A purchasing association of contract paint shops wants a six-axis industrial robot arm that sprays paint and lacquer on parts hung in a booth. Hand spraying gives uneven film and keeps people in solvent vapour. The association buys by framework tender: offers are compared on price and upkeep over ten years, and each shop's own fitters do the repairs. Wear parts and motors must therefore be replaceable with ordinary tools, and a worn wrist must come off without disturbing the cabling in the rest of the arm.

The booth air is an explosive atmosphere, zone 1, at 5 to 45 °C. Overspray must not build up on anything that later flakes onto the work, and the arm is wiped down with thinner. It must know its position after a power cut. A runaway base axis must be stopped mechanically. The control cabinet stands outside the booth. It has 220 V three-phase supply and clean air at 4 bar.

The arm stands on existing floor plates, 500 mm square, with eight M12 threads at ±188/±143 and ±143/±188 mm from the centre. The spray guns fit an ISO 9409-1-50-4-M6 flange.

| Target | Value |
|---|---|
| Yearly volume | 200 |
| Payload | 6 kg, centred 100 mm before the flange and 50 mm off its axis |
| Reach, base axis to wrist centre | 1,950 mm ±5 |
| Speed, three main axes / three wrist axes | at least 130 / 200 °/s |
| Base swing | at least ±150° |
| Gun tilt at the wrist | at least ±120° |
| Repeatability | ±0.2 mm |
| Mass of the arm | 170 kg at most |
| Base with its cable entries | within 400 mm of the base axis |
| Protection | IP65 |
| Price without cabinet | €15,000 |

The designer's answer:

**What the gun asks of each axis**

The worst pose is the arm stretched level. The wrist centre is then 170 + 850 + √(160² + 915²) = 1,949 mm from the base axis. The gun's mass sits 218 mm beyond it, so the payload alone loads the shoulder with 59 N × 2.0 m = 118 N m. With the wrist bent, the gun's lever is √(218² + 50²) = 224 mm.

| Axis | Needed, N m | Rated, N m | Motor × ratio, N m |
|---|---|---|---|
| J1 base | acceleration only | 460 | 4.8 × 121 = 580 |
| J2 shoulder | about 555, estimated | 712 | 8.2 × 125 = 1,025 |
| J3 elbow | about 152, estimated | 200 | 2.4 × 115 = 276 |
| J4 roll | 13 from the gun, plus the bent head | 63 | 1.3 × 80 = 104 |
| J5 bend | 13 from the gun, plus the head | 22 | 0.64 × 80 = 51 |
| J6 flange | 59 N × 0.05 m = 3 | 7.8 | 0.32 × 80 = 26 |

For J1, the stretched arm with load and drive holds an estimated 405 J at 148°/s, which is 121 kg m². The rated torque brings that to speed in 121 × 2.58 / 460 = 0.7 s. The shoulder brake holds 9 × 125 = 1,125 N m.

**Keeping paint off cables and rods**

A J3 drive at the shoulder with a push rod would take 8.7 kg of drive off the elbow, or 72 N m off J2. But the rod and its joints would hang in the overspray. Outside cables have the same fault. So each drive sits at or near its joint, and the harness runs inside.

That calls for hollow joints. A catalogue servo beside the axis works for J1, where the turret has room: its pinion stands 99 mm from the axis. At the shoulder the same 130 mm motor would reach 99 + 65 = 164 mm from the axis, against a barrel of 117 mm radius. J2 and J3 therefore get frameless motors on hollow shafts. The other four motors are catalogue servos, which keeps the price down and makes them easy to replace.

The lower arm stands on one side only, which leaves the motor's rear end open under a cap. The forearm then hangs 167 mm off the arm's middle. An estimated 42 kg beyond the elbow twists the arm with up to 42 × 9.81 × 0.167 = 69 N m. So the arm is a closed box, 58 mm thick, opened only at its hubs and at two Ø64 hand holes.

**Harness through five joints**

The cables cross J1 on its axis, in torsion. There are 565 mm between clips, so 165° gives 292° a metre, and we buy cable that bears 360°. J4 has 700 mm for 150°, or 214° a metre. At J2 the cables fill about 35% of a 32 mm bore. A fixed or slow-turning tube keeps them off the fast shafts.

J5 is too short for torsion. J6's two flat cables cross it as a clock spring: 480 mm gives 1.1 turns for the joint's 0.75. Four couplings of different size or coding, and a hose union, part in the elbow, so wrist and forearm come off alone.

**Zone 1**

Flameproof motors on every axis would be heavy. Instead the links form one purged room of about 50 litres. Air enters at the head and leaves at the base: 60 l/min for 5 minutes changes it six times before power comes on. The cabinet's plugs mate inside this room, which sets the base box's length. Only the battery circuit and the purge's two sensor loops stay live without it, and they are intrinsically safe.

Thinner swells rubber, so moving seals facing the booth have PTFE lips. The cast covers, connector plate, hatch and head cover sit on expanded PTFE. The floor plate and the thin aluminium covers sit on polyethylene foam, with washers at the screws to set the gap.

**Forearm and wrist**

The forearm is a Ø92 × 5 tube, which the payload bends by 0.17 mm at the gun. J4's crossed roller bearing alone carries it. The static load there is at most 59 × 1.02 + 13 × 9.81 × 0.80 = 162 N m (13 kg is estimated, and counted as if all of it sat at the wrist centre), against 580.

J4 and J5 are driven by 1:1 belts. For J6 we weigh a bevel pair with its motor in the fork against a motor in the head. The bevels need cutting and shimming and add play, so the 40 mm servo drives its reducer directly. The cost is a deep fork, which lets the motor block swing.

**Stops that are spent in a crash**

J1 has an unhardened Ø28 pin of steel S355 in the base. It yields at 28³/6 × 345 = 1.26 kN m, so 405 J bends it 18° if the drive is cut. If the drive pushes on at peak torque, 1,200 / 0.202 = 5.9 kN at 66 mm takes 0.39 kN m of that, and the pin bends 27°; its pocket leaves it 35°. A pin of S235 would yield at 0.82 kN m and bend about 54°.

S355 may be as strong as 630 MPa, and the pin then pushes with 28³/6 × 630 / 66 = 35 kN. That is 91 mm above the middle of its socket, which is 50 mm deep and bears 35,000 × 91 / 25 / (28 × 25) + 35,000 / (28 × 50) = 207 MPa. A hole in A356, heat-treated to T6, takes about 1.5 × 165 = 248 MPa.

J2's rear stop and both J3 stops are crush cups: 27.7 kN × 23 mm = 637 J and 11.5 kN × 18.5 mm = 213 J.

**Two hundred a year**

Die-casting tools or links milled from solid would not suit the price at this volume. Sand casting needs only patterns and cores, and asks for 1° of draft and stock on machined faces.

| Pieces | Material | Process |
|---|---|---|
| Base | aluminium A356, heat-treated to T6 | sand-cast, milled |
| Turret, lower arm, elbow, fork, head, shaped covers | aluminium A356 | sand-cast, milled or faced |
| Forearm tube and flanges | aluminium 6061-T6 | sawn, turned, butt-welded |
| J2 and J3 motor housings and end shields, pulleys | aluminium 6061-T6 | turned |
| Arm and belt covers | aluminium 5052-H32 | laser-cut |
| Floor plate, head cover, battery hatch | steel DC01 | laser-cut |
| Pinion, centre gear | 16MnCr5 | hobbed, case-hardened |
| Motor shafts, roll shaft, trunnion, tool flange | steel C45 | turned |
| Stop pin | steel S355 | turned |
| Crush cups | steel S235 | turned |
| Cable drum and cassette | PA12 | nylon powder printing |

Reducers, servos, motor kits, brakes, encoders, bearings, seals, belts and purge fittings are bought.

**Building it and opening it again**

1. Bolt turret to base, lay in the harness and close the floor while the pair still turns over on a stand.
2. Clip the harness untwisted with J1 at zero, then lower in the J1 motor.
3. Build the J2 drive on the bench and push it into the barrel; bolt on the arm.
4. Tension the belts of elbow and wrist on the bench. Add the elbow with its drives, then tube and wrist.
5. Plug in and close the covers.

A window in the elbow gives access to the J4 belt. The backup cells sit on a hatch and are changed one at a time, so the position counts survive.

**Check against the brief**

| Target | Verdict |
|---|---|
| Payload | torques met, J2 and J3 on estimated weights; the J6 unit's bearing, at 59 × 0.13 = 8 N m, to be checked |
| Reach | met, 1,949 mm |
| Speed | met, 148 and 222 °/s |
| Base swing, gun tilt | met, ±165° and ±135° |
| Repeatability | to be tested; J1's gear play alone gives 0.2/78/32.5 × 1,949 = 0.15 mm in all |
| Mass | met, about 150 kg, estimated |
| Base size | met: foot 446 mm over its pads, glands to 356 mm |
| Floor plate, gun flange | met: eight Ø14 holes at ±188/±143 and ±143/±188 mm; four M6 on a 50 mm circle, with a 31.5 mm pilot |
| Runaway base axis stopped | not shown yet: the pin stops it in 18° with the drive cut, and in 27° of its pocket's 35° if the drive pushes on at peak torque. But the pin's 35 kN bends the turret's lug at 35,000 × 12 / (27 × 30² / 6) = 104 MPa, and A356 as cast yields at about 83 MPa. The lug must be made larger or the turret heat-treated to T6, and lug and J1's bearing must then be checked for that force |
| Repair with ordinary tools | met for the wrist and four servos; met for the J2 and J3 motors only by changing the complete drive, as their stators and rotors are bonded in. Complete J2 and J3 drives must be offered as spares, and are changed with hexagon keys while the arm hangs from a hoist; each change costs a reducer too, and the association has still to be asked whether it takes that |
| Position after a power cut | met, by battery-backed turn counters |
| IP65, zone 1, 5 to 45 °C | to be tested; there is no fan, so heat leaves through the castings, and the temperatures of windings and surfaces at 45 °C must be worked out first |
| Overspray, wiping with thinner | not shown: the cables run inside, but the caps' screw pockets and the key holes in the crush cups' caps can gather paint and need plugs or covers; the arm's paint must be tried with thinner |
| Price | not costed; sand castings, flat laser-cut covers and four catalogue servos serve it. Upkeep over ten years has to be worked out too, from the lives and prices of reducers, belts, seals and harness |

J2 and J3 use catalogue reducers of 20 and 7.5 kg, so even the base, which never moves, is aluminium. In cast iron, at 7.2 against 2.7 kg a litre, its 7.0 litres of metal would weigh 31.5 kg more, and the arm 181.5 kg. But aluminium gives about 110 / 72 = 1.5 times as much under load, and whether the base is stiff enough has still to be worked out.

Other weak spots:
- The J2 or J3 drive comes out only after the harness is drawn back.
- J2 forward, J4, J5 and J6 have no mechanical stop, only safety-rated limits.
- J3's cup absorbs 213 J against about 207 J, so the first ones must be crushed in a press.
- Cable that has taken a set may twist in places by more than the even 292° a metre, closer to its limit. The first harness must be cycled.
- The faces of the J2, J3, J5 and J6 reducers, and the J4 unit's rear threads, must be checked against suppliers' drawings before castings are machined.
- Whether a 2.5 mm hose bore passes the purge flow must be tested.
- The first castings of base, hood, shoulder cap, elbow, fork and head must be sectioned for voids.

design.py (build123d, millimetres) builds the pieces and their assembly, and ends with product, the parts list, where each made piece names the folder of its shop programs. Its other words: bodies: what moves as one, the first standing still; joins: how the copies of a body hold; joints: a tree, each at 0 in the pose drawn; couples: gears, screws, belts and cables; cables: drawn only; order: each copy with the way it comes from, and how far; show: about six seconds of the product at work; stands: false if it is held, hung or bolted down; mounted: what a wall, door or bench holds; yearly: how many are made in a year; spec: the ratings, loads, sizes and flows of such a product; drives: what moves each axis; tools: tool points with their payload. Part 1 of 6:

FILE: design.py
"""Six-axis paint-spraying robot: 6 kg at 1950 mm, every motor and cable inside the links."""

import math
from dataclasses import dataclass, replace
from functools import cache

from build123d import *


# ---- Axes and pose. The arm points to -x; the lower arm stands on the +y side.
J2_X, J2_Z = -170, 550
ARM_L = 850  # shoulder to elbow
FORE_Z, FORE_L = 160, 915  # elbow to the forearm's line, and along it to the wrist centre
TOOL_L = 118  # wrist centre to the flange's face
LEAN, DROOP, BEND = 13, 19.6, 36  # lower arm back from upright, forearm below level, head below the forearm
J3_DOWN, J3_UP, STOP_PAST = 75, 80, 3  # the forearm's range from square, up to the stretched arm; how much further on the stops meet

# ---- Shop sizes
DRAFT, STOCK, RIM_STOCK = 1, 3, 2  # of sand castings: degrees, and metal left on machined faces and on narrow rims
BLEND = 4  # where housings, posts and lugs grow out of a casting
FIT = 0.04  # comes off a spigot that centres in an H7 bore
TIGHT = 0.01  # goes onto a bearing's journal, k5
SEAL_TIGHT, WIPER_TIGHT = 0.1, 0.4  # the steel rims of the PTFE seals, over their bores
LEAD = 0.6  # lead-in chamfer
SLOT_RUN = 2  # a dowel's slot is so much longer than wide
GASKET_T, GAP = 1.5, 1  # expanded PTFE under stiff covers, free and squeezed; the screws' torque sets the squeeze, at about 3 MPa
FOAM_T, SPACER = 1.5, (5.3, 10, 1)  # thin covers lie on closed-cell foam, and bear on an ISO 7089 washer that sits in it at each screw
KEY_SUNK, KEY_PLAY = 0.6, 0.3  # share of a key's height that lies in the shaft; room over its back
NOTCH_W, NOTCH_DEPTH = 4, 4  # zero notches, a pair across each joint but J5; a 4 mm key lies in both when the axis stands at its zero
# ISO metric: pitch, head diameter, hexagon key, clearance hole
METRIC = {3: (0.5, 5.5, 2.5, 3.4), 4: (0.7, 7, 3, 4.5), 5: (0.8, 8.5, 4, 5.5), 6: (1, 10, 5, 6.6),
          8: (1.25, 13, 6, 9), 10: (1.5, 16, 8, 11), 12: (1.75, 18, 10, 13.5)}
BUTTON = {3: (5.7, 1.65, 2), 4: (7.6, 2.2, 2.5), 5: (9.5, 2.75, 3), 6: (10.5, 3.3, 4), 8: (14, 4.4, 5)}  # ISO 7380: head diameter, height, key
SCREW_LENGTHS = (5, 6, 8, 10, 12, 14, 16, 18, 20, 22, *range(25, 70, 5), *range(70, 140, 10))
# Rubber-lined P-clips grip the sleeved harness; their legs are long enough for a driver to pass the loop
TRUNK_CLIP_D, ARM_CLIP_D, ELBOW_CLIP_D, FORK_CLIP_D = 45, 28, 45, 14
CLIP_T, CLIP_W, CLIP_LEG, CLIP_M = 2.4, 14, 8.5, 5
POST_L, POST_STUD = 35, 8  # M5 standoffs

# ---- Base
FOOT, FOOT_R, FOOT_T = 440, 48, 22
CORNER_PAD_R, CORNER_PAD_T = 108, 3
DATUM_PAD_X, DATUM_PAD_L, DATUM_PAD_T = 65, 56, 3
ANCHOR_A, ANCHOR_B, ANCHOR_D = 188, 143, 14
DRUM_R, BASE_H, BASE_WALL = 189.5, 266, 7
BOX_X, BOX_W, BOX_BLEND = 314, 222, 30
WINDOW_W, WINDOW_H, WINDOW_Z, WINDOW_RIM = 176, 200, 144, 14
BOX_PLATE_W, BOX_PLATE_H, BOX_PLATE_T = 210, 238, 5
DECK_Z, DECK_T, DECK_PAD_R, DECK_WEB, DECK_RIBS = 150, 16, 98, 12, 6
FLOOR_D, FLOOR_OPEN_D, FLOOR_SUNK, FLOOR_T = 356, 326, 6.5, 2
OUTLET_Z, OUTLET_BOSS_W = 141.5, 20  # the gallery that lets the J1 reducer's old grease out at the drum's far side
WIPER_R, WIPER_W, WIPER_RING = 178.5, 4.5, (2, 5)  # a PTFE lip that shuts the gap under the turret; width and height of the ring that carries it
# J1 stops on a pin of unhardened S355, which bends at its socket's mouth, 66 under the turret's lug, and is renewed after a crash. At 345 to 630 MPa that takes 19 to 35 kN.
# Stretched arm, load and drive bring 405 J at full speed, and bend it by 27 degrees at most, even if the drive pushes on at peak torque; its flared pocket leaves it 35
STOP_X, STOP_PIN_D, STOP_PIN_L, STOP_SOCKET_Z, STOP_SOCKET = 202, 28, 138, 206, (28.5, 50)
STOP_FLARE, STOP_MOUTH, STOP_WALL, STOP_BOSS_R = (29, 40, 8), (31, 120, 8), 9, 33  # the pocket at its foot and its top: width, length, corner
STOP_PLUG_T, STOP_PLUG_SQUEEZE = 8, 1.2  # foam keeps paint out of it
STOP_BODY, STOP_H = (16, 54, -42, 42, 2), 32  # the block behind the pin: x, x, y, y from the pin's axis, corner
STOP_FIXING_X, STOP_SCREW_Y, STOP_DOWEL_Y, STOP_DOWEL_D, STOP_GRIP, STOP_BOSS_T = 35, 13, 31, 12, 21, 28
STOP_SET_SCREW, STOP_SET_Z = (8, 40), 10
# The cabinet's two plugs mate inside the purged box, on a plate of their own, and their cables leave by glands
SOCKET_X, SOCKET_Z, SOCKET_PITCH, SOCKET_PLATE, SOCKET_LEDGE = 200, 94, 50, (160, 96, 4), (60, 86, 14)  # the ledges under that plate: inner edge, height, thickness
SOCKET_BACK, SOCKET_CUTOUT, SOCKET_FLANGE, SOCKET_BODY, SOCKET_SCREWS = 22, (35, 86), (43, 113, 4), (43, 93, 25), (32, 103)  # size 16B bulkhead housing
CABINET_PLUG_H, CABINET_CLAMP_H = 60, 12
GLANDS = {"Power": (40, 45, 36, 26), "Signal": (32, 36, 31, 18)}  # thread, across flats, height, cable
GLAND_PITCH, GLAND_THREAD_L, GLAND_NUT_T, GLAND_PLAY = 1.5, 15, 5, 0.3
# A pad on the box's far side takes the battery hatch, and under it the purge's inlet, outlet valve, pressure switch and Ex i socket
SIDE_PAD_X, SIDE_PAD_Y, SIDE_PAD_TOP, PORTS_Z, PORTS_PITCH = 267, 114, 260, 68, (38, 50)
PORT_M, PORT_HEX, PORT_THREAD_L, PORT_BODY_L = 16, 20, 12, 30
HOSE_D, HOSE_BORE, VALVE_BORE = 4, 2.5, 10
BOARD_L, BOARD_W, BOARD_T, BOARD_Z, BOARD_POST = 96, 56, 1.6, 193, 10
BOARD_PLUG, BOARD_PLUG_H, BOARD_CELLS, BOARD_STUD = (20, 24), 7, [(4, -18), (4, 1)], 8
HATCH_L, HATCH_W, HATCH_T, HATCH_PLAY, HATCH_SCREWS = 126, 82, 3, 4, (113, 71)  # it carries the board, so that a cell is changed with the connectors left alone
BASE_CLIP_X, BASE_SWEEP_R = 100, 85  # the harness's clip behind the sockets, and its bend from there up to the J1 axis
CLIP_BOSS_Z, CLIP_BOSS_BLEND, CLIP_BOSS_RS = 95, 3, (8, 9)  # a boss under the deck takes that clip's post; its radius at tip and root

# ---- Turret
DISC_R, DISC_Z, DISC_TOP, DISC_EDGE = 185, 270, 326, 7
TURRET_WALL, TURRET_FLOOR, TURRET_SKIN = 8, 298, 12
NECK_R, HOUSING_W, HOUSING_X, HOUSING_CORNER = 150, 210, 240, 60
HEEL_X = 188  # where the housing's underside starts to rise at 45 degrees
BARREL_R, BARREL_NEAR, BARREL_FAR = 117, -110, 124
LOBE_AT, LOBE_R = (34, -110), 54
RIM_W, RIM_T, RIM_BOSS_R, RIM_BOSS_L = 18, 12, 6.5, 22  # inner flanges that hood and cap are screwed to, with blind threads
POST_X, POST_Y, POST_W, POST_TOP, POST_FACE_R = -20, 161, 28, 442, 20
# The lower arm's back meets a soft steel cup on the far post. Its groove starts the first fold at 18 to 28 kN, and it goes on folding at 27.7 kN over 23 mm, 637 J.
# Stretched arm, load and rotor bring 441 J at full speed, and the weight adds 90 J on that way; the safety-rated limit cuts the drive. It is renewed after a crash
J2_CUP_D, J2_CUP_WALL, J2_CUP_L, J2_CUP_M, J2_CUP_GROOVE, J2_CUP_CAP_BORE = 28, 2, 37, 8, (26, 29, 1), 6.5
LUG_R, LUG_W, LUG_Z, LUG_H, LUG_BLEND = 210, 30, 272, 27, 5
PAD_X, PAD_Z, PAD_L, PAD_H, PAD_Y, PAD_T = 91, 408, 76, 46, -107, 4
HOOD_SLOPE, HOOD_RISE, HOOD_FRONT, HOOD_REAR = 19, 21, 119, 425  # from the J2 axis, square to and along the seam
HOOD_SIDE, HOOD_H, HOOD_BEVEL, COVER_WALL = 12, 26, 13, 4.5
CAP_SIDE, CAP_H, CAP_R, CAP_END_R, CAP_END_LOBE = 54, 97, 110, 76, 42
CAP_SCREW_R, CAP_SCREW_ANGLES, CAP_NOTCH, NOTCH_FLOOR = 104, (60, 180, 233, 342), 21, 12
# J1 drive
J1_SEAT_Z, J1_MOTOR_Z, J1_GEAR_Z = 214, 302, 246
MODULE, PINION_TEETH, GEAR_TEETH, GEAR_W, BACKLASH = 2, 21, 78, 20, 0.1
J1_MOTOR_X = MODULE * (PINION_TEETH + GEAR_TEETH) / 2
GEAR_WEB, GEAR_DISH, PRESSURE_ANGLE = 12, 124, 20
PINION_L, PINION_W, PINION_HUB, WASHER_D, WASHER_T = 49, 23, 34, 30, 3
SKIRT_R, SKIRT_H, CHAMBER_R, PINION_ROOM_R, PINION_ROOM_Z = 115, 30, 86, 26, 235
MOTOR_PAD, MOTOR_PAD_RUN = (-25, 166, -75, 75, 25), 20  # x, x, y, y, corner; how high the cut runs up the heel
J1_TUBE_D, J1_TUBE_BORE, J1_TUBE_FLANGE, J1_TUBE_T, J1_TUBE_TOP = 60, 50, 100, 6, 300
J1_SEAL = (60, 80, 8)
SWEEP_Z, SWEEP_R, SWEEP_ANGLE = 410, 70, 110  # the harness leaves the J1 axis high under the hood, and bends over to the turret's clip
BRACKET_T, BRACKET_BEND_R, BRACKET_CORNER = 5, 5, 4  # that clip's bracket
BRACKET_XS, BRACKET_H, BRACKET_FOOT = (-115, -80), 176, (20, 42, 70)  # its upright; its foot's end, inner and outer edge

# ---- Lower arm
ARM_Y, ARM_T, ARM_EDGE, ARM_WALL = 167, 58, 9, 9
SHOULDER_HUB_R, ELBOW_HUB_R, HUB_STEP = 124, 98, 3
FRONT_R, BACK_R, BACK_X, BACK_BLEND = 880, 1370, 153, 120
HUB_Y, OUTPUT_Y, HUB_FLOOR_Y = 128, 132, 146
SHOULDER_WINDOW, ELBOW_WINDOW, WINDOW_LAND, ARM_COVER_T = 170, 130, 18, 3
ARM_BOSS = 5, 14  # radius and length behind each cover screw, slim enough for the wall to feed it
HAND_HOLE_X, HAND_HOLE_ZS, HAND_HOLE_D, HAND_HOLE_LAND = 58, (290, 580), 64, 16  # one over each clip, so that the arm stays a closed box
CLIP_X, CLIP_Y, CLIP_PAD_R = 52, 153, 22
J3_PIN_R, J3_PIN_ANGLE, J3_PIN_D, J3_PIN_PLAY, J3_PIN_L, J3_PIN_SUNK = 100, 62, 25, 0.06, 80, 50  # the hardened pin that stops the elbow both ways
EAR_R, EAR_FLOOR = 22.5, 7  # its boss on the hub
LINER_D, LINER_WALL, LINER_PLAY, LINER_OUT = 34, 1, 0.15, 5  # tubes that line the hollow shafts
GUIDE_T, GUIDE_SPIGOT, GUIDE_SUNK, GUIDE_PLAY, GUIDE_MOUTH = 10, 46, 3, 0.3, 3

# ---- Elbow
ELBOW_R, ELBOW_NEAR, ELBOW_WALL = 86, -132, 7
ELBOW_BOSS_R = 5.5  # behind the M5 screws of cap, lid and belt cover; slim, so as to freeze with the wall
ELBOW_CAP_H, ELBOW_CAP_BEVEL, ELBOW_CAP_SCREW_R, ELBOW_NOTCH = 53, 9, 75, 16
CASE_W, CASE_H, CASE_BEVEL, CASE_FRONT, CASE_REAR = 156, 145, 13, -111, 122
COLLAR_R, CONE_L, CONE_R = 73.5, 22, 105
NECK_W, NECK_FRONT, NECK_REAR, NECK_FOOT, NECK_BEVEL = 120, -98, 108, -80, 16
TOP_LUG_XS, TOP_LUG_L, TOP_LUG_W, TOP_LUG_Z, TOP_LUG_ROUND = (-62, 74), 22, 60, 249, 8
LID_T, LID_ROUND, DOME_R, DOME_TOP_R, DOME_H = 9, 3.5, 58, 47, 36
LID_SCREW_Y, LID_SCREW_Z = 65, 58
J3_LUG_R, J3_LUG_Y, J3_LUG_W, J3_LUG_BACK, J3_LUG_BLEND = 114, 122, 56, (88, 68), 3  # two cast lugs on the barrel; the corner behind each, along and across its radius
# Each lug carries a soft steel cup. Its groove starts the first fold at 12 to 18 kN, and it goes on folding at 11.5 kN over 18.5 mm, 213 J.
# Forearm, load and rotor bring 87 J at full speed; the drive's peak torque and the weight add 120 J on that way. It is renewed after a crash
CUP_D, CUP_WALL, CUP_L, CUP_FLOOR, CUP_M, CUP_SCREW_L, CUP_GROOVE = 22, 1.2, 30, 3, 5, 12, (20, 23, 0.4)  # the groove: from, to, depth
CUP_Y, CUP_LEAD = 109, 5  # degrees of its stroke after which it lies square to the pin's way
CUP_CAP_T, CUP_CAP_SHANK, CUP_CAP_BORE, CUP_CAP_TIGHT = 4, 2.5, 4, 0.05
# J4 drive
BULKHEAD_T, NOSE_L, NOSE_GRIP = 20, 24, 18
J4_SEAL, J4_SEAL_SUNK, J4_LINER_D, J4_LINER_WALL = (100, 115, 9), 0.5, 32, 1.5
ROLL_FLANGE_X, ROLL_FLANGE_D, ROLL_FLANGE_T, ROLL_BORE, ROLL_FLOOR = -158, 138, 10, 83, 8
J4_CENTRES, J4_TEETH, MOTOR_PLATE_T, MOTOR_SLIDE = 70, 40, 5, 2
J4_PLATE_W, J4_PLATE_TOP, J4_PLATE_GAP, J4_PLATE_WAIST = 108, 22, 72, -22  # a fork, open round the harness
BELT_WINDOW_X, BELT_WINDOW, BELT_LAND_W, BELT_PAD_T = -32, (84, 80), 16, 1  # in the far side, for a hand and a tension gauge
# The wrist's leads are unplugged here. No two couplings have the same size and coding, so none can be crossed
COUPLINGS = {  # diameter, place in the holder by radius and angle, kind
    "J5 power": (19, (11, 0), "M15 power, 5 poles + PE, 14 A, 630 V"),
    "J6 power": (16, (12.5, 139), "M12 M-coded, 5 poles + PE, 8 A, 630 V"),  # IEC 61076-2-111
    "J5 encoder": (15, (13, 226), "M12 A-coded, 8 poles, 2 A, 30 V"),  # IEC 61076-2-101
    "J6 encoder": (10, (15.5, 75), "M8 A-coded, 8 poles, 1.5 A, 30 V"),  # IEC 61076-2-104
}
COUPLING_L, COUPLING_NOSE, COUPLING_OUT = 22, 7, 6  # each half; how far the wrist's half stands out from the holder's middle
UNION_D, UNION_L, UNION_AT = 9, 32, (16, 282)  # for the purge hose
HOLDER_T, HOLDER_SQUEEZE = 8, 0.4  # a rubber disc that keeps the couplings in their clip
BELT_PITCH, BELT_W, BELT_BACK, BELT_LAND, BELT_TOOTH = 5, 9, 1.2, 0.57, 2  # HTD 5M
PULLEY_FACE, PULLEY_LIP, PULLEY_LIP_T, PULLEY_HUB_D, PULLEY_HUB_L, PULLEY_SINK = 11.5, 3, 3.5, 28, 10, 3
GROOVE_W, GROOVE_DEPTH, BELT_FLANGE_T = 3, 2.2, 1

# ---- Forearm and wrist
TUBE_D, TUBE_WALL, TUBE_PLAY, TUBE_SPIGOT, TUBE_SPIGOT_L = 92, 5, 0.3, 88, 3
WELD_NECK_L, WELD_BEVEL, BACKING_L, TUBE_FLANGE_BORE = 12, 4, 8, 74  # the tube is butt-welded to each flange's neck, over a backing spigot
TUBE_FLANGE_T, ROOT_FLANGE_D, ROOT_PCD, WRIST_FLANGE_D, WRIST_PCD = 8, 136, 118, 124, 110
FORK_R, FORK_HALF_H, FORK_Y, FORK_X, FORK_END, FORK_WALL = 61, 52, 65, 226, 245, 6
FORK_GAP_Y, FORK_GAP_X, FORK_CONE_X, FORK_BORE = 38.5, 112, 150, 80
WRIST_COVER_X, WRIST_COVER_T, WRIST_COVER_H, WRIST_COVER_WALL = 222, 11.5, 24.5, 4
WRIST_BOSS_R, WRIST_RIB_W, WRIST_RAMP_X, WRIST_RAMP_END = 46, 62, 172, 7.5
WRIST_SCREWS = [(-53, 0), (100, 44), (100, -44), (211, 44), (211, -44)]
PRONG_BOSS_R, CORNER_BOSS_R = 5, 7  # behind those screws; slim in the prongs, where only the wall feeds them
HEAD_R, HEAD_Y, BLOCK_Y, BLOCK_Z, HEAD_FRONT, HEAD_REAR, HEAD_WALL = 59, 36.5, 35, 52, 70, 69, 6
TOOL_D, TOOL_T = 63, 13
TOOL_PCD, TOOL_PILOT, TOOL_PILOT_DEPTH, TOOL_M, TOOL_BORE = 50, 31.5, 6, 6, 9  # ISO 9409-1-50-4-M6
# J5 drive
J5_SEAT_Y, J5_CENTRES, J5_TEETH, J5_MOTOR_Y = -52, 150, 24, -50
J5_PLATE_L, J5_PLATE_W, J5_PLATE_SCREWS, LEDGE_Z, LEDGE_T = 60, 88, (30, 75), 33, 12
J5_BEARING, J5_SEAL, J5_SEAL_Y, J5_BEARING_Y, J5_FLOAT = (50, 65, 7), (48, 65, 8), 39.5, 48.5, 1  # the outer ring floats in a plain bore
TRUNNION_SPIGOT, TRUNNION_BORE, TRUNNION_CUP, TRUNNION_FLOOR, TRUNNION_COLLAR, TRUNNION_PCD = 26, 22, 42, 5, 55, 34
BUSH_BORE, BUSH_FLANGE, BUSH_FLANGE_T, BUSH_BARB, BUSH_NOSE = 20, 27, 1, 0.5, 2
# J6's two flat cables cross J5 as a clock spring, from a cassette on the fork to a drum on the trunnion. Their 480 mm give 1.1 turns for the joint's 0.75,
# and nowhere flex at under 10 thicknesses' radius
BAND_T, BAND_W, BAND_PLAY, BAND_TURNS, BAND_ENTRY, BAND_BEND = 1.5, 10, 0.6, 2.5, 15, 16  # the angle at which they enter; the radius of their way into the drum
GRIP_D, GRIP_BORE, GRIP_SCREWS, GRIP_SCREW_GRIP = 41.5, 22, (32, 2, 3), 21
GRIP_TIP_R = 0.8  # rounds the two tips that the drum's slot leaves, where the cables run in and out
CASSETTE_R, CASSETTE_WALL, CASSETTE_EARS, CASSETTE_EAR_R, CASSETTE_EAR_T = 43.5, 1.5, (54, 40), 6, 3  # inside; its ears by radius and angle
CASSETTE_VENTS, NIPPLE_D, NIPPLE_L = (15, 4, 5), 7, 9  # circle, count and size of its air holes; the nipple holds the purge hose on the axis
HEAD_SCREW_Y, HEAD_COVER_T, J5_PIN_D = -28.5, 3, 3
FORK_CLIP_X, FORK_CLIP_Y, FORK_CLIP_Z, SHELF_T, SHELF_FACE = 165, 57.5, -16, 7.5, 22


@dataclass(frozen=True)
class Servo:
    """A bought AC servo. Its flange lies on z = 0, the shaft points to +z and the sockets to +x."""
    name: str
    frame: float
    corner: float  # diameter over the corners
    flange_t: float
    pilot: tuple  # diameter, height
    pcd: float
    m: int
    lengths: tuple  # stator with flange, brake, encoder
    encoder_r: float
    shaft: tuple  # diameter, length
    key: tuple  # width, height, length, start
    grams: int
    plug: str  # size of the power plug
    outlets: tuple  # the way that the power and the encoder plug point, in degrees from the rear
    encoder_turn: float = 0


@dataclass(frozen=True)
class Reducer:
    """A bought reducer with its own output bearing. The rear of its flange lies on z = 0, the output looks to +z."""
    name: str
    ratio: float
    flange: tuple  # diameter, thickness
    bolts: tuple  # circle, count, thread
    front: tuple  # diameter, z
    rear: tuple
    output: tuple
    output_bolts: tuple
    shaft: tuple  # the input shaft's diameter, z of its end
    bore: float
    grams: tuple  # case, output, input
    input_bolts: tuple = ()  # of a flanged input
    motor: Servo = None  # of a keyed input
    rear_bolts: tuple = ()  # circle, thread, angles
    rear_seat: tuple = ()  # diameter, depth
    output_seat: tuple = ()
    spigot: tuple = ()  # diameter, height; it centres the link where the output itself is too large for the boring head
    dowel: tuple = ()  # diameter, distance from the axis
    grease_r: float = 0


@dataclass(frozen=True)
class HollowMotor:
    """A motor that the maker builds on a reducer's back, z = 0, from a frameless stator and rotor, a brake and an encoder. It runs toward -z."""
    unit: Reducer
    torque: float
    stack: tuple  # diameter, length, bore
    windings: tuple  # how far they stand out at each end, bare rim round them
    rotor_bore: float
    housing_d: float
    brake: tuple  # diameter, length, N m
    brake_bolts: tuple
    grams: tuple  # stator, rotor, brake
    plug: str
    socket: tuple  # distance from the axis, thread, pitch
    encoder_turn: float

    @property
    def stack_end(self):
        return STACK_Z - self.stack[1]

    @property
    def brake_z(self):
        return self.stack_end - BRAKE_GAP

    @property
    def shield_z(self):
        """The inner face of the end shield, which carries the brake."""
        return self.brake_z - self.brake[1]

    @property
    def housing_l(self):
        return MOTOR_SPIGOT - self.shield_z

    @property
    def back(self):
        """The outer face of the end shield, looking away from the reducer."""
        return lift(self.shield_z - SHIELD_T) * FLIP


# ---- Drives
ENCODER = "17-bit absolute, its turn counter on an Ex i back-up input"
WITH = f"with 24 V brake, thermal protector and encoder, {ENCODER}"
J1_SERVO = Servo(f"AC servo motor 130 frame, 220 V, 1.5 kW, 4.8 N m, 3000 rpm, oil-sealed, {WITH}", 130, 165, 12, (110, 6), 145, 8,
                 (105, 42, 35), 45, (22, 55), (6, 6, 32, 20), 7800, "large", (90, 90))
J4_SERVO = Servo(f"AC servo motor 60 frame, 220 V, 400 W, 1.3 N m, 3000 rpm, {WITH}", 60, 81, 7, (50, 3), 70, 5,
                 (62, 28, 20), 27, (14, 30), (5, 5, 20, 8), 1600, "small", (-90, -90))
J5_SERVO = Servo(f"AC servo motor 60 frame, 220 V, 200 W, 0.64 N m, 3000 rpm, {WITH}", 60, 81, 7, (50, 3), 70, 5,
                 (50, 28, 20), 27, (14, 30), (5, 5, 20, 8), 1200, "small", (90, 180))
J6_SERVO = Servo(f"AC servo motor 40 frame, 220 V, 100 W, 0.32 N m, 3000 rpm, oil-sealed, {WITH}", 40, 54, 5, (30, 2.5), 46, 4,
                 (52, 28, 18), 18, (8, 25), (2, 2, 10, 13), 650, "small", (0, 180), encoder_turn=180)
PLUGS = {"large": (24, 18, 13), "medium": (18, 14, 10), "small": (14, 10, 8)}  # side, height, spout
SOCKET_H, PLUG_NOSE, PLUG_SPOUT = 4, 3, 5
SHOULDER, UNIT_PLAY = 3, 0.05  # of a motor's shaft; between the parts of a unit

SEALED = "sealed, PTFE lip at the output"  # thinner swells rubber lips
J1_REDUCER = Reducer("hollow cycloidal reducer, 32.54 to 1, 490 N m, bore 66", 32.54, (222, 20), (204, 8, 10), (186, 56), (182, -18),
                     (176, 64), (140, 12, 10), (92, -34), 66, (9400, 3600, 1600), input_bolts=(79, 6, 5), dowel=(10, 52), grease_r=78)
J2_REDUCER = Reducer(f"hollow-shaft cycloidal reducer, size 200, 125 to 1, 712 N m, peak 1780, bore 52, input to 3700 rpm, {SEALED}", 125, (205, 50), (188, 12, 8), (168, 60), (168, -46),
                     (150, 66), (120, 12, 10), (70, -49), 52, (15700, 3100, 1200), input_bolts=(61, 6, 5), rear_bolts=(127, 6, range(30, 360, 60)),
                     rear_seat=(110, 4), spigot=(60, 3), dowel=(8, 42), grease_r=40)
J3_REDUCER = Reducer(f"hollow-shaft cycloidal reducer, size 140, 115 to 1, 200 N m, peak 500, bore 36, input to 4500 rpm, {SEALED}", 115, (150, 34), (135, 12, 6), (118, 44), (118, -34),
                     (100, 50), (82, 8, 8), (60, -37), 36, (5400, 1150, 950), input_bolts=(52, 6, 4), rear_bolts=(108.5, 4, range(30, 360, 60)),
                     rear_seat=(90, 4), dowel=(6, 41), grease_r=41)
J4_REDUCER = Reducer("sealed strain wave reducer with hollow input, size 32, 80 to 1, 118 N m, crossed roller bearing for a moment of 580 N m", 80,
                     (2 * COLLAR_R, 11), (132, 12, 5), (115, 24), (115, -32.5), (97, 25), (72, 12, 5), (54, -39.5), 36, (3060, 900, 400),
                     input_bolts=(45, 6, 4), rear_bolts=(96, 5, (15, 165, 195, 345, 70, 110)), output_seat=(48, 2))
J5_REDUCER = Reducer(f"strain wave reducer, flat unit 17, 80 to 1, 22 N m, {SEALED}", 80, (80, 7), (72, 8, 3), (64, 20), (60, -7),
                     (54, 24.5), (36, 6, 4), (26, -11), 0, (350, 195, 75), input_bolts=(18, 6, 3))
J6_REDUCER = Reducer(f"strain wave reducer, unit 14, 80 to 1, 7.8 N m, {SEALED}", 80, (70, 8), (62, 8, 3), (55, 34), (55, -10),
                     (40, 35), (23, 6, 4), (16, -4), 0, (410, 85, 25), motor=J6_SERVO, rear_bolts=(46, 4, (45, 135, 225, 315)), rear_seat=(30, 3),
                     output_seat=(14, 3), dowel=(4, 15))
J2_SEAT_Y, J3_SEAT_Y = OUTPUT_Y - J2_REDUCER.output[1], OUTPUT_Y - J3_REDUCER.output[1]
J2_HOLLOW = HollowMotor(J2_REDUCER, 8.2, (115, 50, 87), (6.5, 2.8), 72, 139, (96, 34, 9), (86, 3, 4), (1467, 683, 1100), "large", (47.5, 16, 1.5), 90)
J3_HOLLOW = HollowMotor(J3_REDUCER, 2.4, (100, 15, 75), (6, 2.5), 62, 117, (80, 23, 3), (72, 3, 3), (505, 177, 500), "medium", (43.5, 10, 1), 180)
STACK_Z, BRAKE_GAP, SHIELD_T, MOTOR_SPIGOT, HOUSING_LIP = -12, 12, 12, 3, 5
AIR_GAP, STATOR_BOND, ROTOR_BOND = 0.6, 0.05, 0.03  # the bonds' play is on the diameter
SHAFT_SINK, BRAKE_SEAT, BRAKE_FLATS, BRAKE_HUB, BRAKE_GRIP = 2, 44, 41, (52, 12), 12  # two flats on the shaft drive the brake's disc
TAIL_BEARING, TAIL_FLOAT = (40, 52, 7), 1  # the reducer's input carries the shaft's front; this bearing's outer ring floats in the end shield
HOLLOW_ENCODER, ENCODER_RING, ENCODER_BOLTS, ENCODER_GRIP = (68, 22), (50, 10), (60, 3, 3), 8  # diameter, length
CORD, CORD_GROOVE_W, CORD_GROOVE_DEPTH = 2.5, 3.4, 2  # O-rings


# ---- Frames
X, Y, Z = Vector(1, 0, 0), Vector(0, 1, 0), Vector(0, 0, 1)
FLIP = Rot(180, 0, 0)
UP, DOWN = (Align.CENTER, Align.CENTER, Align.MIN), (Align.CENTER, Align.CENTER, Align.MAX)
CENTRE = [(0, 0)]


def facing(way, x=0, y=0, z=0):
    """A frame at x, y, z whose z axis points that way."""
    return Location(Plane((x, y, z), Y if way.X else X, way))


def lift(z):
    return Pos(0, 0, z)


def xyz(vector):
    return [round(v, 4) + 0 for v in vector]


def polar(r, angle, centre=(0, 0)):
    return centre[0] + r * math.cos(math.radians(angle)), centre[1] + r * math.sin(math.radians(angle))


def ring(pcd, count, first=None):
    """A bolt circle; by default it straddles the x axis."""
    return [polar(pcd / 2, (180 / count if first is None else first) + 360 * k / count) for k in range(count)]


def grid(dx, dy):
    return [(i * dx / 2, j * dy / 2) for i, j in ((1, 1), (-1, 1), (-1, -1), (1, -1))]


def clip_height(d):
    return d / 2 + CLIP_T


def clip_screw(d):
    return d / 2 + CLIP_LEG


FLOOR = Location()
ARM = Pos(J2_X, 0, J2_Z) * Rot(0, LEAN, 0)
ELBOW = ARM * lift(ARM_L) * Rot(0, -LEAN - DROOP, 0)
WRIST = ELBOW * Pos(-FORE_L, 0, FORE_Z)
HEAD = WRIST * Rot(0, -BEND, 0)

# In the frame of base and turret
FLOOR_SEAT = facing(-Z, z=FLOOR_SUNK)
BOX_FACE = facing(X, BOX_X, 0, WINDOW_Z)
BOX_PLATE = BOX_FACE * lift(GAP)
SOCKET_SEAT = facing(X, SOCKET_X, 0, SOCKET_Z)
SIDE_PAD = facing(Y, SIDE_PAD_X, SIDE_PAD_Y, PORTS_Z)
HATCH_SEAT = facing(Y, SIDE_PAD_X, SIDE_PAD_Y, BOARD_Z) * Rot(0, 0, 90)
HATCH = HATCH_SEAT * lift(GAP)
BOARD = HATCH * FLIP * lift(BOARD_POST)
STOP = Pos(STOP_X, 0, BASE_H)
J1_UNIT = facing(-Z, z=J1_SEAT_Z)
J1_MOTOR = facing(-Z, J1_MOTOR_X, 0, J1_MOTOR_Z)
DECK_UNDER = facing(-Z, z=DECK_Z - DECK_T)
HOOD_SEAT = Pos(J2_X, 0, J2_Z) * Rot(0, HOOD_SLOPE, 0) * lift(HOOD_RISE)
CAP_SEAT = facing(-Y, J2_X, BARREL_NEAR, J2_Z)
PAD_SEAT = facing(-Y, PAD_X, PAD_Y, PAD_Z)
J2_UNIT = facing(Y, J2_X, J2_SEAT_Y, J2_Z)
J2_MOTOR = J2_UNIT * lift(J2_REDUCER.rear[1])
GEAR = lift(J1_GEAR_Z)
PINION = J1_MOTOR * lift(J1_SERVO.pilot[1] + 2)
J1_PAD = lift(J1_MOTOR_Z)
BASE_CLIP = facing(-Z, BASE_CLIP_X, 0, CLIP_BOSS_Z - POST_L) * Rot(0, 0, -90)
BRACKET_CLIP = facing(-Y, -SWEEP_R, clip_height(TRUNK_CLIP_D), SWEEP_Z - J1_MOTOR_Z) * Rot(0, 0, SWEEP_ANGLE + 180) * Pos(-SWEEP_R, -CLIP_W / 2)  # from J1_PAD
TURRET_CLIP = J1_PAD * BRACKET_CLIP
# In the frame of the lower arm
ARM_FAR_Y = ARM_Y + ARM_T / 2
ARM_SUNK = ARM_COVER_T + SPACER[2]
SHOULDER_SEAT = facing(Y, 0, ARM_FAR_Y - ARM_SUNK, 0)
ELBOW_SEAT = facing(Y, 0, ARM_FAR_Y - ARM_SUNK, ARM_L)
HAND_SEATS = [facing(Y, HAND_HOLE_X, ARM_FAR_Y - ARM_SUNK, z) for z in HAND_HOLE_ZS]
CLIP_PADS = [facing(Y, HAND_HOLE_X, CLIP_Y, z) for z in HAND_HOLE_ZS]
CLIPS = [facing(Y, CLIP_X, CLIP_Y, z) for z in HAND_HOLE_ZS]
# In the frame of the elbow
J3_UNIT = facing(Y, y=J3_SEAT_Y)
J3_MOTOR = J3_UNIT * lift(J3_REDUCER.rear[1])
ELBOW_CAP_SEAT = facing(-Y, y=ELBOW_NEAR)
LID_SEAT = facing(X, CASE_REAR, 0, FORE_Z)
BELT_SEAT = facing(Y, BELT_WINDOW_X, CASE_W / 2 + BELT_PAD_T, FORE_Z)
J3_LUGS = [(side, facing(-Y) * Rot(0, 0, J3_PIN_ANGLE + side * (end + STOP_PAST + CUP_LEAD))) for side, end in ((1, J3_UP), (-1, J3_DOWN))]  # x is the radius that the cup is square to
CUP_BACK = round(J3_PIN_D / 2 + CUP_CAP_T + CUP_L - polar(J3_PIN_R, CUP_LEAD)[1], 1)  # from there to the cup's seat
J4_UNIT = facing(-X, CASE_FRONT, 0, FORE_Z)
NOSE_SEAT = J4_UNIT * lift(J4_REDUCER.flange[1])
J4_PULLEY = J4_UNIT * lift(J4_REDUCER.shaft[1] + PULLEY_SINK) * FLIP
J4_PLATE = J4_UNIT * lift(J4_REDUCER.rear[1] - POST_L) * FLIP
J4_MOTOR = J4_PLATE * Pos(0, -J4_CENTRES, MOTOR_PLATE_T) * FLIP * Rot(0, 0, -90)
ROLL_SHAFT = J4_UNIT * lift(J4_REDUCER.output[1])
ROLL_FACE = facing(-X, ROLL_FLANGE_X, 0, FORE_Z)
ROLL_L = CASE_FRONT - J4_REDUCER.output[1] - ROLL_FLANGE_X
TUBE_L = FORE_L - FORK_END + ROLL_FLANGE_X - 2 * (TUBE_FLANGE_T + WELD_NECK_L)
# In the frame of the fork
FORK_ROOT = facing(X, FORK_END)
FORK_SIDES = [facing(-Y, y=-FORK_Y), facing(Y, y=FORK_Y)]
J5_UNIT = facing(Y, y=J5_SEAT_Y - J5_REDUCER.flange[1])
J5_PULLEY = J5_UNIT * lift(J5_REDUCER.shaft[1] + PULLEY_SINK) * FLIP
J5_MOTOR = facing(-Y, J5_CENTRES, J5_MOTOR_Y)
J5_BEARING_SEAT = facing(Y, y=J5_BEARING_Y)
FORK_CLIP = facing(Y, FORK_CLIP_X, FORK_CLIP_Y, FORK_CLIP_Z) * Rot(0, 0, 90)
CASSETTE = J5_BEARING_SEAT * lift(J5_BEARING[2] + J5_FLOAT)
# In the frame of the head
TRUNNION = facing(Y, y=HEAD_Y)
GRIP = TRUNNION * lift(TRUNNION_FLOOR)
HEAD_BACK = facing(X, HEAD_REAR)
J6_UNIT = facing(-X, -HEAD_FRONT)
J6_MOTOR = J6_UNIT * lift(J6_REDUCER.rear[1]) * Rot(0, 0, -90)
TOOL = J6_UNIT * lift(TOOL_L - HEAD_FRONT - TOOL_T)

BELT_MIDDLE = PULLEY_LIP_T + PULLEY_FACE / 2
MOTOR_PULLEY_L = PULLEY_HUB_L + PULLEY_LIP_T + PULLEY_FACE


def pulley_on(motor, driven):
    """The motor's pulley, in line with the driven one."""
    middle = (motor.inverse() * driven * lift(BELT_MIDDLE)).position.Z
    return motor * lift(middle - PULLEY_HUB_L - BELT_MIDDLE)


J4_MOTOR_PULLEY, J5_MOTOR_PULLEY = pulley_on(J4_MOTOR, J4_PULLEY), pulley_on(J5_MOTOR, J5_PULLEY)


# ---- Holes
@dataclass(frozen=True)
class Holes:
    """Like holes at spots of a frame, going down its z axis. kind: drill, tap, ream, spot (a flat seat for a screw's head) or seat (a milled bore)."""
    kind: str
    at: Location
    spots: list
    d: float
    depth: float
    through: bool = False
    above: float = 0  # metal that is cleared over the face
    fine: float = 0  # pitch of a fine thread
    pilot: float = 0  # depth of a tap drill that goes on as a passage

    @property
    def pitch(self):
        return self.fine or METRIC[self.d][0]

    @property
    def pilot_depth(self):
        """Of a blind thread's tap drill."""
        return self.pilot or self.depth + 3 * self.pitch

    def places(self, height=0):
        return [self.at * Pos(x, y, height) for x, y in self.spots]

    def clearance(self, thickness):
        """The holes that these screws pass in a piece that lies on z = 0."""
        return Holes("drill", lift(thickness), self.spots, METRIC[self.d][3], thickness, True)

    def seats(self, z, d, above):
        """The seats of these screws' heads at z, in a piece that lies on z = 0."""
        return Holes("spot", lift(z + above), self.spots, d, above)

    def threads(self):
        return [{"male": False, "d": self.d, "pitch": self.pitch, "from": xyz(p.position), "to": xyz((p * lift(-self.depth)).position)} for p in self.places()]


def bolt_taps(at, bolts, depth, through=False):
    return Holes("tap", at, ring(*bolts[:2]), bolts[2], depth, through)


def bolt_holes(at, bolts, depth):
    return Holes("drill", at, ring(*bolts[:2]), METRIC[bolts[2]][3], depth, True)


def seat(at, d, depth, above=0, through=False):
    return Holes("seat", at, CENTRE, d, depth, through, above)


def dowel_hole(at, dowel):
    """H7 and blind, for an m6 pin that the mating piece shuts in."""
    return Holes("ream", at, [(dowel[1], 0)], dowel[0], max(dowel[0], 5))


def motor_taps(at, servo, depth):
    return Holes("tap", at, ring(servo.pcd, 4), servo.m, depth, True)


def flange_holes(unit):
    return bolt_holes(lift(unit.flange[1]), unit.bolts, unit.flange[1])


def output_taps(unit):
    return bolt_taps(lift(unit.output[1]), unit.output_bolts, 2 * unit.output_bolts[2])


def input_taps(unit):
    return bolt_taps(lift(unit.shaft[1]) * FLIP, unit.input_bolts, 2 * unit.input_bolts[2])


def rear_taps(unit, which=slice(None)):
    pcd, m, angles = unit.rear_bolts
    return Holes("tap", lift(unit.rear[1]) * FLIP, [polar(pcd / 2, a) for a in angles[which]], m, 2 * m)


def brake_taps(m):
    return bolt_taps(lift(m.shield_z), m.brake_bolts, SHIELD_T, True)


def socket_tap(m):
    return Holes("tap", m.back, [(m.socket[0], 0)], m.socket[1], SHIELD_T, True, fine=m.socket[2])


def encoder_taps(m):
    return bolt_taps(m.back * Rot(0, 0, 180), ENCODER_BOLTS, SHIELD_T, True)


def guide_taps(m):
    return bolt_taps(m.back * lift(HOLLOW_ENCODER[1]), ENCODER_BOLTS, 7)


def grease_ports(at, spots, depth):
    return Holes("tap", at, spots, 10, depth, True, fine=1)  # for DIN 908 M10x1 plugs


def clip_tap(at, d, depth, through=False):
    return Holes("tap", at, [(clip_screw(d), 0)], CLIP_M, depth, through)


def earth_tap(at):
    return Holes("tap", at, CENTRE, 4, 7.5)  # its seat is left bare


@dataclass(frozen=True)
class Notch:
    """A zero notch in the face of a frame, along its x axis from a radius out through the rim."""
    at: Location
    r: float
    rim: float
    depth: float = NOTCH_DEPTH


@dataclass(frozen=True)
class DowelSlot:
    """A blind slot along the x axis of a frame. A pilot or a first dowel centres the piece there; this dowel only clocks it, and is free along the radius"""
    face: Location
    d: float
    r: float
    deeper: float = 0  # than the dowel is thick

    @property
    def at(self):
        return self.face * Pos(self.r, 0)

    @property
    def depth(self):
        return self.d + self.deeper

    def outline(self, grown=0):
        width = self.d + FIT + 2 * grown
        return slot(width + SLOT_RUN, width)


@dataclass(frozen=True)
class Bracket:
    """A length of steel angle on z = 0. The clip on its upright holds the harness on the z axis"""
    leg: float
    t: float
    ends: tuple
    clip_d: float
    clip_z: float
    foot_taps: Holes

    @property
    def clip(self):
        return facing(-Y, 0, clip_height(self.clip_d), self.clip_z) * Rot(0, 0, 180)

    @property
    def tap(self):
        return clip_tap(self.clip, self.clip_d, self.t, True)

    @property
    def holes(self):
        return [self.tap, self.foot_taps.clearance(self.t)]


# Base
ANCHORS = Holes("drill", facing(-Z), grid(2 * ANCHOR_A, 2 * ANCHOR_B) + grid(2 * ANCHOR_B, 2 * ANCHOR_A), ANCHOR_D, FOOT_T + CORNER_PAD_T, True)
FOOT_DOWELS = Holes("ream", facing(-Z), [(0, 204), (0, -204)], 10, 12)
FLOOR_RECESS = seat(facing(-Z), FLOOR_D, FLOOR_SUNK)
FLOOR_TAPS = Holes("tap", FLOOR_SEAT, ring(FLOOR_D - 16, 12), 5, 8.5)
DECK_SEAT = seat(lift(DECK_Z + 4), J1_REDUCER.output[0], 4)
DECK_SLOT = DowelSlot(lift(DECK_Z), *J1_REDUCER.dowel)
DECK_PORTS = Holes("tap", lift(DECK_Z - 1), ring(280, 6, 0), 8, DECK_WEB, True, fine=1)  # they hold the casting on the mill, and are then plugged
WELL_DRAIN = Holes("drill", Rot(0, 0, 30) * facing(Y, y=DRUM_R - 2, z=DECK_Z + 4.5), CENTRE, 10, 16, True)  # lets out what gets past the wiper
OUTLET_PORT = Holes("drill", lift(DECK_Z), [(0, J1_REDUCER.grease_r)], 6, DECK_Z - OUTLET_Z)
OUTLET_TAP = Holes("tap", facing(Y, y=DRUM_R - 2, z=OUTLET_Z), CENTRE, 10, 11, fine=1, pilot=DRUM_R + 3 - J1_REDUCER.grease_r)
BASE_NOTCH = Notch(lift(BASE_H) * Rot(0, 0, 90), WIPER_R + WIPER_W, DRUM_R)
BASE_POST_TAP = clip_tap(BASE_CLIP * lift(-POST_L), TRUNK_CLIP_D, POST_STUD + 1.5)
BASE_EARTH_TAP = earth_tap(DECK_UNDER * Rot(0, 0, -60) * Pos(60, 0))
DECK_BOLTS = bolt_holes(DECK_UNDER, J1_REDUCER.output_bolts, DECK_T)
DECK_BORE = seat(DECK_UNDER, J1_TUBE_D, DECK_T, through=True)
TUBE_TAPS = Holes("tap", DECK_UNDER, ring(J1_TUBE_FLANGE - 14, 4), 5, 10)
BOX_TAPS = Holes("tap", BOX_FACE, grid(192, 218) + [(96, 0), (-96, 0), (0, 109), (0, -109)], 5, 9.5)
STOP_TAPS = Holes("tap", STOP, [(STOP_FIXING_X, s * STOP_SCREW_Y) for s in (1, -1)], 10, 17)
STOP_DOWEL_HOLES = Holes("ream", STOP, [(STOP_FIXING_X, s * STOP_DOWEL_Y) for s in (1, -1)], STOP_DOWEL_D, 13)
STOP_SOCKET_HOLE = Holes("spot", Pos(STOP_X, 0, STOP_SOCKET_Z), CENTRE, *STOP_SOCKET)
STOP_SET_TAP = Holes("tap", facing(X, STOP_BODY[1], 0, STOP_SET_Z), CENTRE, STOP_SET_SCREW[0], STOP_BODY[1] - STOP_BODY[0], True)
WIPER_SEAT = seat(lift(BASE_H), 2 * (WIPER_R + WIPER_RING[0]), WIPER_RING[1])
SOCKET_PLATE_TAPS = Holes("tap", SOCKET_SEAT, grid(140, 66), 6, SOCKET_LEDGE[2], True)
SOCKETS = [Pos(0, side * SOCKET_PITCH / 2) * Rot(0, 0, 90) for side in (1, -1)]  # power over signal
SOCKET_TAPS = Holes("tap", lift(SOCKET_PLATE[2]), [(x, s.position.Y + y) for s in SOCKETS for y, x in grid(*SOCKET_SCREWS)], 4, SOCKET_PLATE[2], True)
GLAND_SPOTS = {name: (0, SOCKET_Z + s.position.Y - WINDOW_Z) for name, s in zip(GLANDS, SOCKETS)}
BOARD_HOLES = grid(BOARD_L - 10, BOARD_W - 10)
STUD_HOLES = Holes("drill", lift(HATCH_T), BOARD_HOLES, 3, HATCH_T, True)  # for self-clinching studs

HATCH_TAPS = Holes("tap", HATCH_SEAT, grid(*HATCH_SCREWS) + [(0, s * HATCH_SCREWS[1] / 2) for s in (1, -1)], 4, 7.5)
PORT_TAPS = Holes("tap", SIDE_PAD, grid(*PORTS_PITCH), PORT_M, PORT_THREAD_L, True, fine=GLAND_PITCH)
# Turret
J1_BORE = seat(J1_UNIT, J1_REDUCER.rear[0], 19)
J1_TAPS = bolt_taps(J1_UNIT, J1_REDUCER.bolts, 18)
J1_SEAL_SEAT = seat(facing(-Z, z=TURRET_FLOOR - TURRET_SKIN), J1_SEAL[1], J1_SEAL[2] + 1)
J1_MOTOR_SEAT = seat(J1_MOTOR * FLIP, J1_SERVO.pilot[0], J1_SERVO.pilot[1] + 1)
J1_MOTOR_TAPS = motor_taps(J1_MOTOR * FLIP, J1_SERVO, J1_MOTOR_Z - TURRET_FLOOR + TURRET_SKIN)
J1_GREASE = grease_ports(J1_PAD, [(-8, -56)], J1_MOTOR_TAPS.depth)  # the inlet; the outlet lies under the reducer
TURRET_BRACKET_TAPS = Holes("tap", J1_PAD, [(-11, 59), (11, 59)], 4, 9)
TURRET_CLIP_TAP = clip_tap(BRACKET_CLIP, TRUNK_CLIP_D, BRACKET_T, True)
POST_TAPS = Holes("tap", lift(POST_TOP), [(POST_X, POST_Y), (POST_X, -POST_Y)], J2_CUP_M, 20)  # for the J2 crush cup and a hose holder, not for lifting
J2_CUP_TAP = replace(POST_TAPS, spots=POST_TAPS.spots[:1])
TURRET_RIM = facing(-Z, z=DISC_Z)
TURRET_NOTCH = Notch(TURRET_RIM * Rot(0, 0, -90), BASE_NOTCH.r, DISC_R)
J2_RECESS = seat(facing(Y, J2_X, BARREL_FAR, J2_Z), J2_REDUCER.flange[0] + 3, BARREL_FAR - J2_SEAT_Y)
J2_BORE = seat(J2_UNIT, J2_REDUCER.rear[0], 18, through=True)
J2_TAPS = bolt_taps(J2_UNIT, J2_REDUCER.bolts, J2_BORE.depth, True)
CAP_TAPS = Holes("tap", CAP_SEAT, [polar(CAP_SCREW_R, a) for a in CAP_SCREW_ANGLES], 6, 14)
J2_NOTCH = Notch(J2_RECESS.at, BARREL_R - 7, BARREL_R)
HOOD_TAPS = Holes("tap", HOOD_SEAT, [(x, s * 93) for x in (HOOD_FRONT + 15, 250, 362) for s in (1, -1)], 5, 11)
PAD_TAPS = Holes("tap", PAD_SEAT, [(x, y + 3) for x, y in grid(56, 16)], 4, 6)


# Lower arm
@dataclass(frozen=True)
class Hub:
    """An end of the lower arm, which is bolted to a reducer's output and closed by a round cover."""
    z: float
    r: float
    unit: Reducer
    window: float

    @property
    def floor(self):
        return facing(Y, 0, HUB_FLOOR_Y, self.z)

    @property
    def face(self):
        return facing(-Y, 0, HUB_Y, self.z)

    @property
    def cover_d(self):
        return self.window + 2 * WINDOW_LAND

    @property
    def seats(self):
        """The last of them centres the reducer."""
        output, spigot = self.unit.output[0], self.unit.spigot
        return [seat(self.face, output + 1, OUTPUT_Y - HUB_Y), seat(self.dowel_slot.face, spigot[0], spigot[1] + 0.5)] if spigot else [seat(self.face, output, OUTPUT_Y - HUB_Y)]

    @property
    def dowel_slot(self):
        return DowelSlot(facing(-Y, 0, OUTPUT_Y, self.z), *self.unit.dowel)

    @property
    def bolts(self):
        return bolt_holes(self.floor, self.unit.output_bolts, HUB_FLOOR_Y - OUTPUT_Y)

    @property
    def grease(self):
        return grease_ports(self.floor, ring(2 * self.unit.grease_r, 2), HUB_FLOOR_Y - OUTPUT_Y)

    @property
    def liner(self):
        return seat(self.floor, LINER_D + LINER_PLAY, HUB_FLOOR_Y - OUTPUT_Y, through=True)

    @property
    def recess(self):
        return seat(facing(Y, 0, ARM_FAR_Y, self.z), self.cover_d + 1, ARM_SUNK)

    @property
    def taps(self):
        return Holes("tap", facing(Y, 0, ARM_FAR_Y - ARM_SUNK, self.z), ring(self.window + WINDOW_LAND, 6, 0), 5, 9)


SHOULDER_HUB, ELBOW_HUB = HUBS = Hub(0, SHOULDER_HUB_R, J2_REDUCER, SHOULDER_WINDOW), Hub(ARM_L, ELBOW_HUB_R, J3_REDUCER, ELBOW_WINDOW)
HAND_COVER_D = HAND_HOLE_D + 2 * HAND_HOLE_LAND
HAND_RECESSES = [seat(at * lift(ARM_SUNK), HAND_COVER_D + 1, ARM_SUNK) for at in HAND_SEATS]
HAND_RING = Holes("tap", HAND_SEATS[0], ring(HAND_HOLE_D + HAND_HOLE_LAND, 4), 5, 9)
HAND_TAPS = replace(HAND_RING, spots=[(x, y + HAND_HOLE_ZS[0] - z) for z in HAND_HOLE_ZS for x, y in HAND_RING.spots])
CLIP_TAPS = Holes("tap", facing(Y, CLIP_X + clip_screw(ARM_CLIP_D), CLIP_Y), [(0, -z) for z in HAND_HOLE_ZS], CLIP_M, 9)
J3_PIN_HOLE = Holes("seat", ELBOW_HUB.face, [polar(J3_PIN_R, J3_PIN_ANGLE)], J3_PIN_D + J3_PIN_PLAY, J3_PIN_SUNK)
ARM_NOTCHES = [Notch(SHOULDER_HUB.face, J2_NOTCH.r, SHOULDER_HUB_R), Notch(ELBOW_HUB.face * Rot(0, 0, -90), ELBOW_R - 7, ELBOW_HUB_R)]
ARM_EARTH_TAP = earth_tap(SHOULDER_HUB.floor * Pos(-36, -14) * Rot(0, 0, 90))
# Elbow
J3_RECESS = seat(facing(Y, y=BARREL_FAR), J3_REDUCER.flange[0] + 3, BARREL_FAR - J3_SEAT_Y)
J3_BORE = seat(J3_UNIT, J3_REDUCER.rear[0], 16, through=True)
J3_TAPS = bolt_taps(J3_UNIT, J3_REDUCER.bolts, J3_BORE.depth, True)
ELBOW_CAP_TAPS = Holes("tap", ELBOW_CAP_SEAT, ring(2 * ELBOW_CAP_SCREW_R, 4, 0), 5, 10)
LID_TAPS = Holes("tap", LID_SEAT, grid(2 * LID_SCREW_Y, 2 * LID_SCREW_Z), 5, 10)
J4_PILOT = seat(J4_UNIT, J4_REDUCER.rear[0], BULKHEAD_T, through=True)
J4_TAPS = bolt_taps(J4_UNIT, J4_REDUCER.bolts, 13)
J4_PLATE_TAPS, J4_BRACKET_TAPS = (replace(rear_taps(J4_REDUCER, which), at=FLOOR) for which in (slice(4), slice(4, 6)))  # in the ends of the posts
BELT_TAPS = Holes("tap", BELT_SEAT, grid(*(size + BELT_LAND_W for size in BELT_WINDOW)), 5, 9)
TOP_LUG_TAPS = Holes("tap", lift(TOP_LUG_Z), [(x, s * 18) for x in TOP_LUG_XS for s in (1, -1)], 6, 10)  # for a valve block
# For two DIN 580 M8 eyes, a metre over the centre of gravity: the robot hangs upright with the forearm level and the lower arm about 3 degrees back
EYE_TAPS = Holes("tap", lift(TOP_LUG_Z), [(x, 0) for x in TOP_LUG_XS], 8, 15)
J3_NOTCH = Notch(J3_RECESS.at * Rot(0, 0, 90), ARM_NOTCHES[1].r, ELBOW_R)
CUP_TAPS = [Holes("tap", at * Pos(J3_PIN_R, side * CUP_BACK, -CUP_Y) * Rot(side * 90, 0, 0), CENTRE, CUP_M, 11) for side, at in J3_LUGS]
ROLL_TAPS = Holes("tap", lift(ROLL_L), ring(ROOT_PCD, 16), 6, ROLL_FLANGE_T, True)
ROLL_DOWEL = dowel_hole(lift(ROLL_L), (5, ROOT_PCD / 2))
ELBOW_BRACKET = Bracket(35, 5, (-38, 24), ELBOW_CLIP_D, 28, J4_BRACKET_TAPS)
HOLDER_SPOTS = {**{name: (d, polar(*at)) for name, (d, at, _) in COUPLINGS.items()}, "Hose": (UNION_D, polar(*UNION_AT))}
# Fork and head
FORK_PILOT = seat(FORK_ROOT, TUBE_SPIGOT, TUBE_SPIGOT_L + 1)
FORK_TAPS = Holes("tap", FORK_ROOT, ring(WRIST_PCD, 12), 5, 10)
FORK_DOWEL = dowel_hole(FORK_ROOT, (5, WRIST_PCD / 2))
FORK_CLIP_TAP = clip_tap(FORK_CLIP, FORK_CLIP_D, SHELF_T, True)
CASSETTE_TAPS = Holes("tap", CASSETTE, [polar(CASSETTE_EARS[0], side * CASSETTE_EARS[1]) for side in (1, -1)], 4, 9)
SIDE_TAPS = [Holes("tap", side, WRIST_SCREWS, 4, 9) for side in FORK_SIDES]
J5_SEAT = facing(-Y, y=J5_SEAT_Y)
J5_BORE = seat(J5_SEAT, J5_REDUCER.front[0], -J5_SEAT_Y - FORK_GAP_Y, through=True)
J5_TAPS = bolt_taps(J5_SEAT, J5_REDUCER.bolts, 8)
LEDGE_TAPS = Holes("tap", J5_MOTOR, grid(*J5_PLATE_SCREWS), 4, LEDGE_T, True)
J5_BEARING_BORE = seat(J5_BEARING_SEAT * lift(J5_BEARING[2] + J5_FLOAT), J5_BEARING[1], J5_BEARING_Y + J5_BEARING[2] + J5_FLOAT - FORK_GAP_Y, through=True)
# With the wrist straight, a pin goes in place of the far cover's front screw through the fork into the head
FORK_ZERO = Holes("ream", FORK_SIDES[1], WRIST_SCREWS[:1], J5_PIN_D, FORK_Y - FORK_GAP_Y, True)
HEAD_ZERO = Holes("ream", TRUNNION, WRIST_SCREWS[:1], J5_PIN_D, 4)
J5_OUTPUT_Y = J5_UNIT.position.Y + J5_REDUCER.output[1]
HEAD_PILOT = seat(facing(-Y, y=-HEAD_Y), J5_REDUCER.output[0], HEAD_Y + J5_OUTPUT_Y)
HEAD_BOLTS = bolt_holes(facing(-Y, y=J5_OUTPUT_Y), J5_REDUCER.output_bolts, HEAD_SCREW_Y - J5_OUTPUT_Y)
HEAD_ACCESS = Holes("spot", TRUNNION, HEAD_BOLTS.spots, 7.5, HEAD_Y - HEAD_SCREW_Y)
TRUNNION_SEAT = seat(TRUNNION, TRUNNION_SPIGOT, HEAD_Y - BLOCK_Y + HEAD_WALL, through=True)
HEAD_BORE = seat(facing(-Y, y=J5_OUTPUT_Y), TRUNNION_SPIGOT, HEAD_SCREW_Y + 1.5 - J5_OUTPUT_Y, through=True)  # the boring bar passes it on its way to the trunnion's seat
TRUNNION_TAPS = Holes("tap", TRUNNION, ring(TRUNNION_PCD, 6, 0), 3, TRUNNION_SEAT.depth, True)
GRIP_TAPS = Holes("tap", lift(TRUNNION_FLOOR), ring(*GRIP_SCREWS[:2], 30), GRIP_SCREWS[2], TRUNNION_FLOOR, True)
J6_BORE = seat(J6_UNIT, J6_REDUCER.rear[0], 10, through=True)
J6_TAPS = bolt_taps(J6_UNIT, J6_REDUCER.bolts, J6_BORE.depth, True)
HEAD_COVER_TAPS = Holes("tap", HEAD_BACK, grid(54, 88), 3, 7)


# ---- Features that many pieces share
def turned(profile):
    """A solid of revolution about z from (r, z) corners. A third number breaks that corner."""
    with BuildPart() as body:
        with BuildSketch(Plane.XZ):
            Polygon(*broken(profile), align=None)
        revolve(axis=Axis.Z)
    return body.part


def broken(profile):
    corners = []
    for k, (r, z, *edge) in enumerate(profile):
        for other in (profile[k - 1], profile[(k + 1) % len(profile)]) if edge else ():
            share = edge[0] / math.dist((r, z), other[:2])
            corners.append((r + (other[0] - r) * share, z + (other[1] - z) * share))
        corners += [] if edge else [(r, z)]
    return corners


def hole_profile(h):
    r, top, bottom = h.d / 2, h.above + 0.5, -h.depth - (0.5 if h.through else 0)
    if h.kind == "seat":
        return [(0, top), (r + LEAD, top), (r + LEAD, 0), (r, -LEAD), (r, bottom), (0, bottom)]
    if h.kind == "tap" and not h.through:
        core = r - h.pitch / 2
        return [(0, top), (r, top), (r, bottom), (core, bottom), (core, -h.pilot_depth), (0, -h.pilot_depth)]
    if h.kind == "ream" and not h.through:
        return [(0, top), (r, top), (r, bottom), (r - 0.1, bottom), (r - 0.1, bottom - 1), (0, bottom - 1)]
    return [(0, top), (r, top), (r, bottom), (0, bottom)]


def cut_holes(*sets):
    for h in sets:
        cutter = turned(hole_profile(h))
        with Locations(*h.places()):
            add(cutter, mode=Mode.SUBTRACT)


def cut_notches(*notches):
    for n in notches:
        length = n.rim - n.r + NOTCH_W
        add(prism(n.at * Pos(n.r + length / 2, 0, -n.depth), slot(length, NOTCH_W), n.depth + 1), mode=Mode.SUBTRACT)


def cut_slot(s):
    add(s.at * stacked([(-s.depth, s.outline()), (-LEAD, s.outline()), (LEAD, s.outline(2 * LEAD))]), mode=Mode.SUBTRACT)


def face_off(at, outline, height=2 * STOCK):
    """Takes the stock off a face, within an outline."""
    extrude(Plane(at) * outline, height, dir=Plane(at).z_dir, mode=Mode.SUBTRACT)


def prism(at, outline, height, taper=0):
    """An outline drawn on a frame and raised along its z axis."""
    with BuildPart() as body:
        extrude(outline, height, dir=Z, taper=taper)
    return body.part.moved(at)
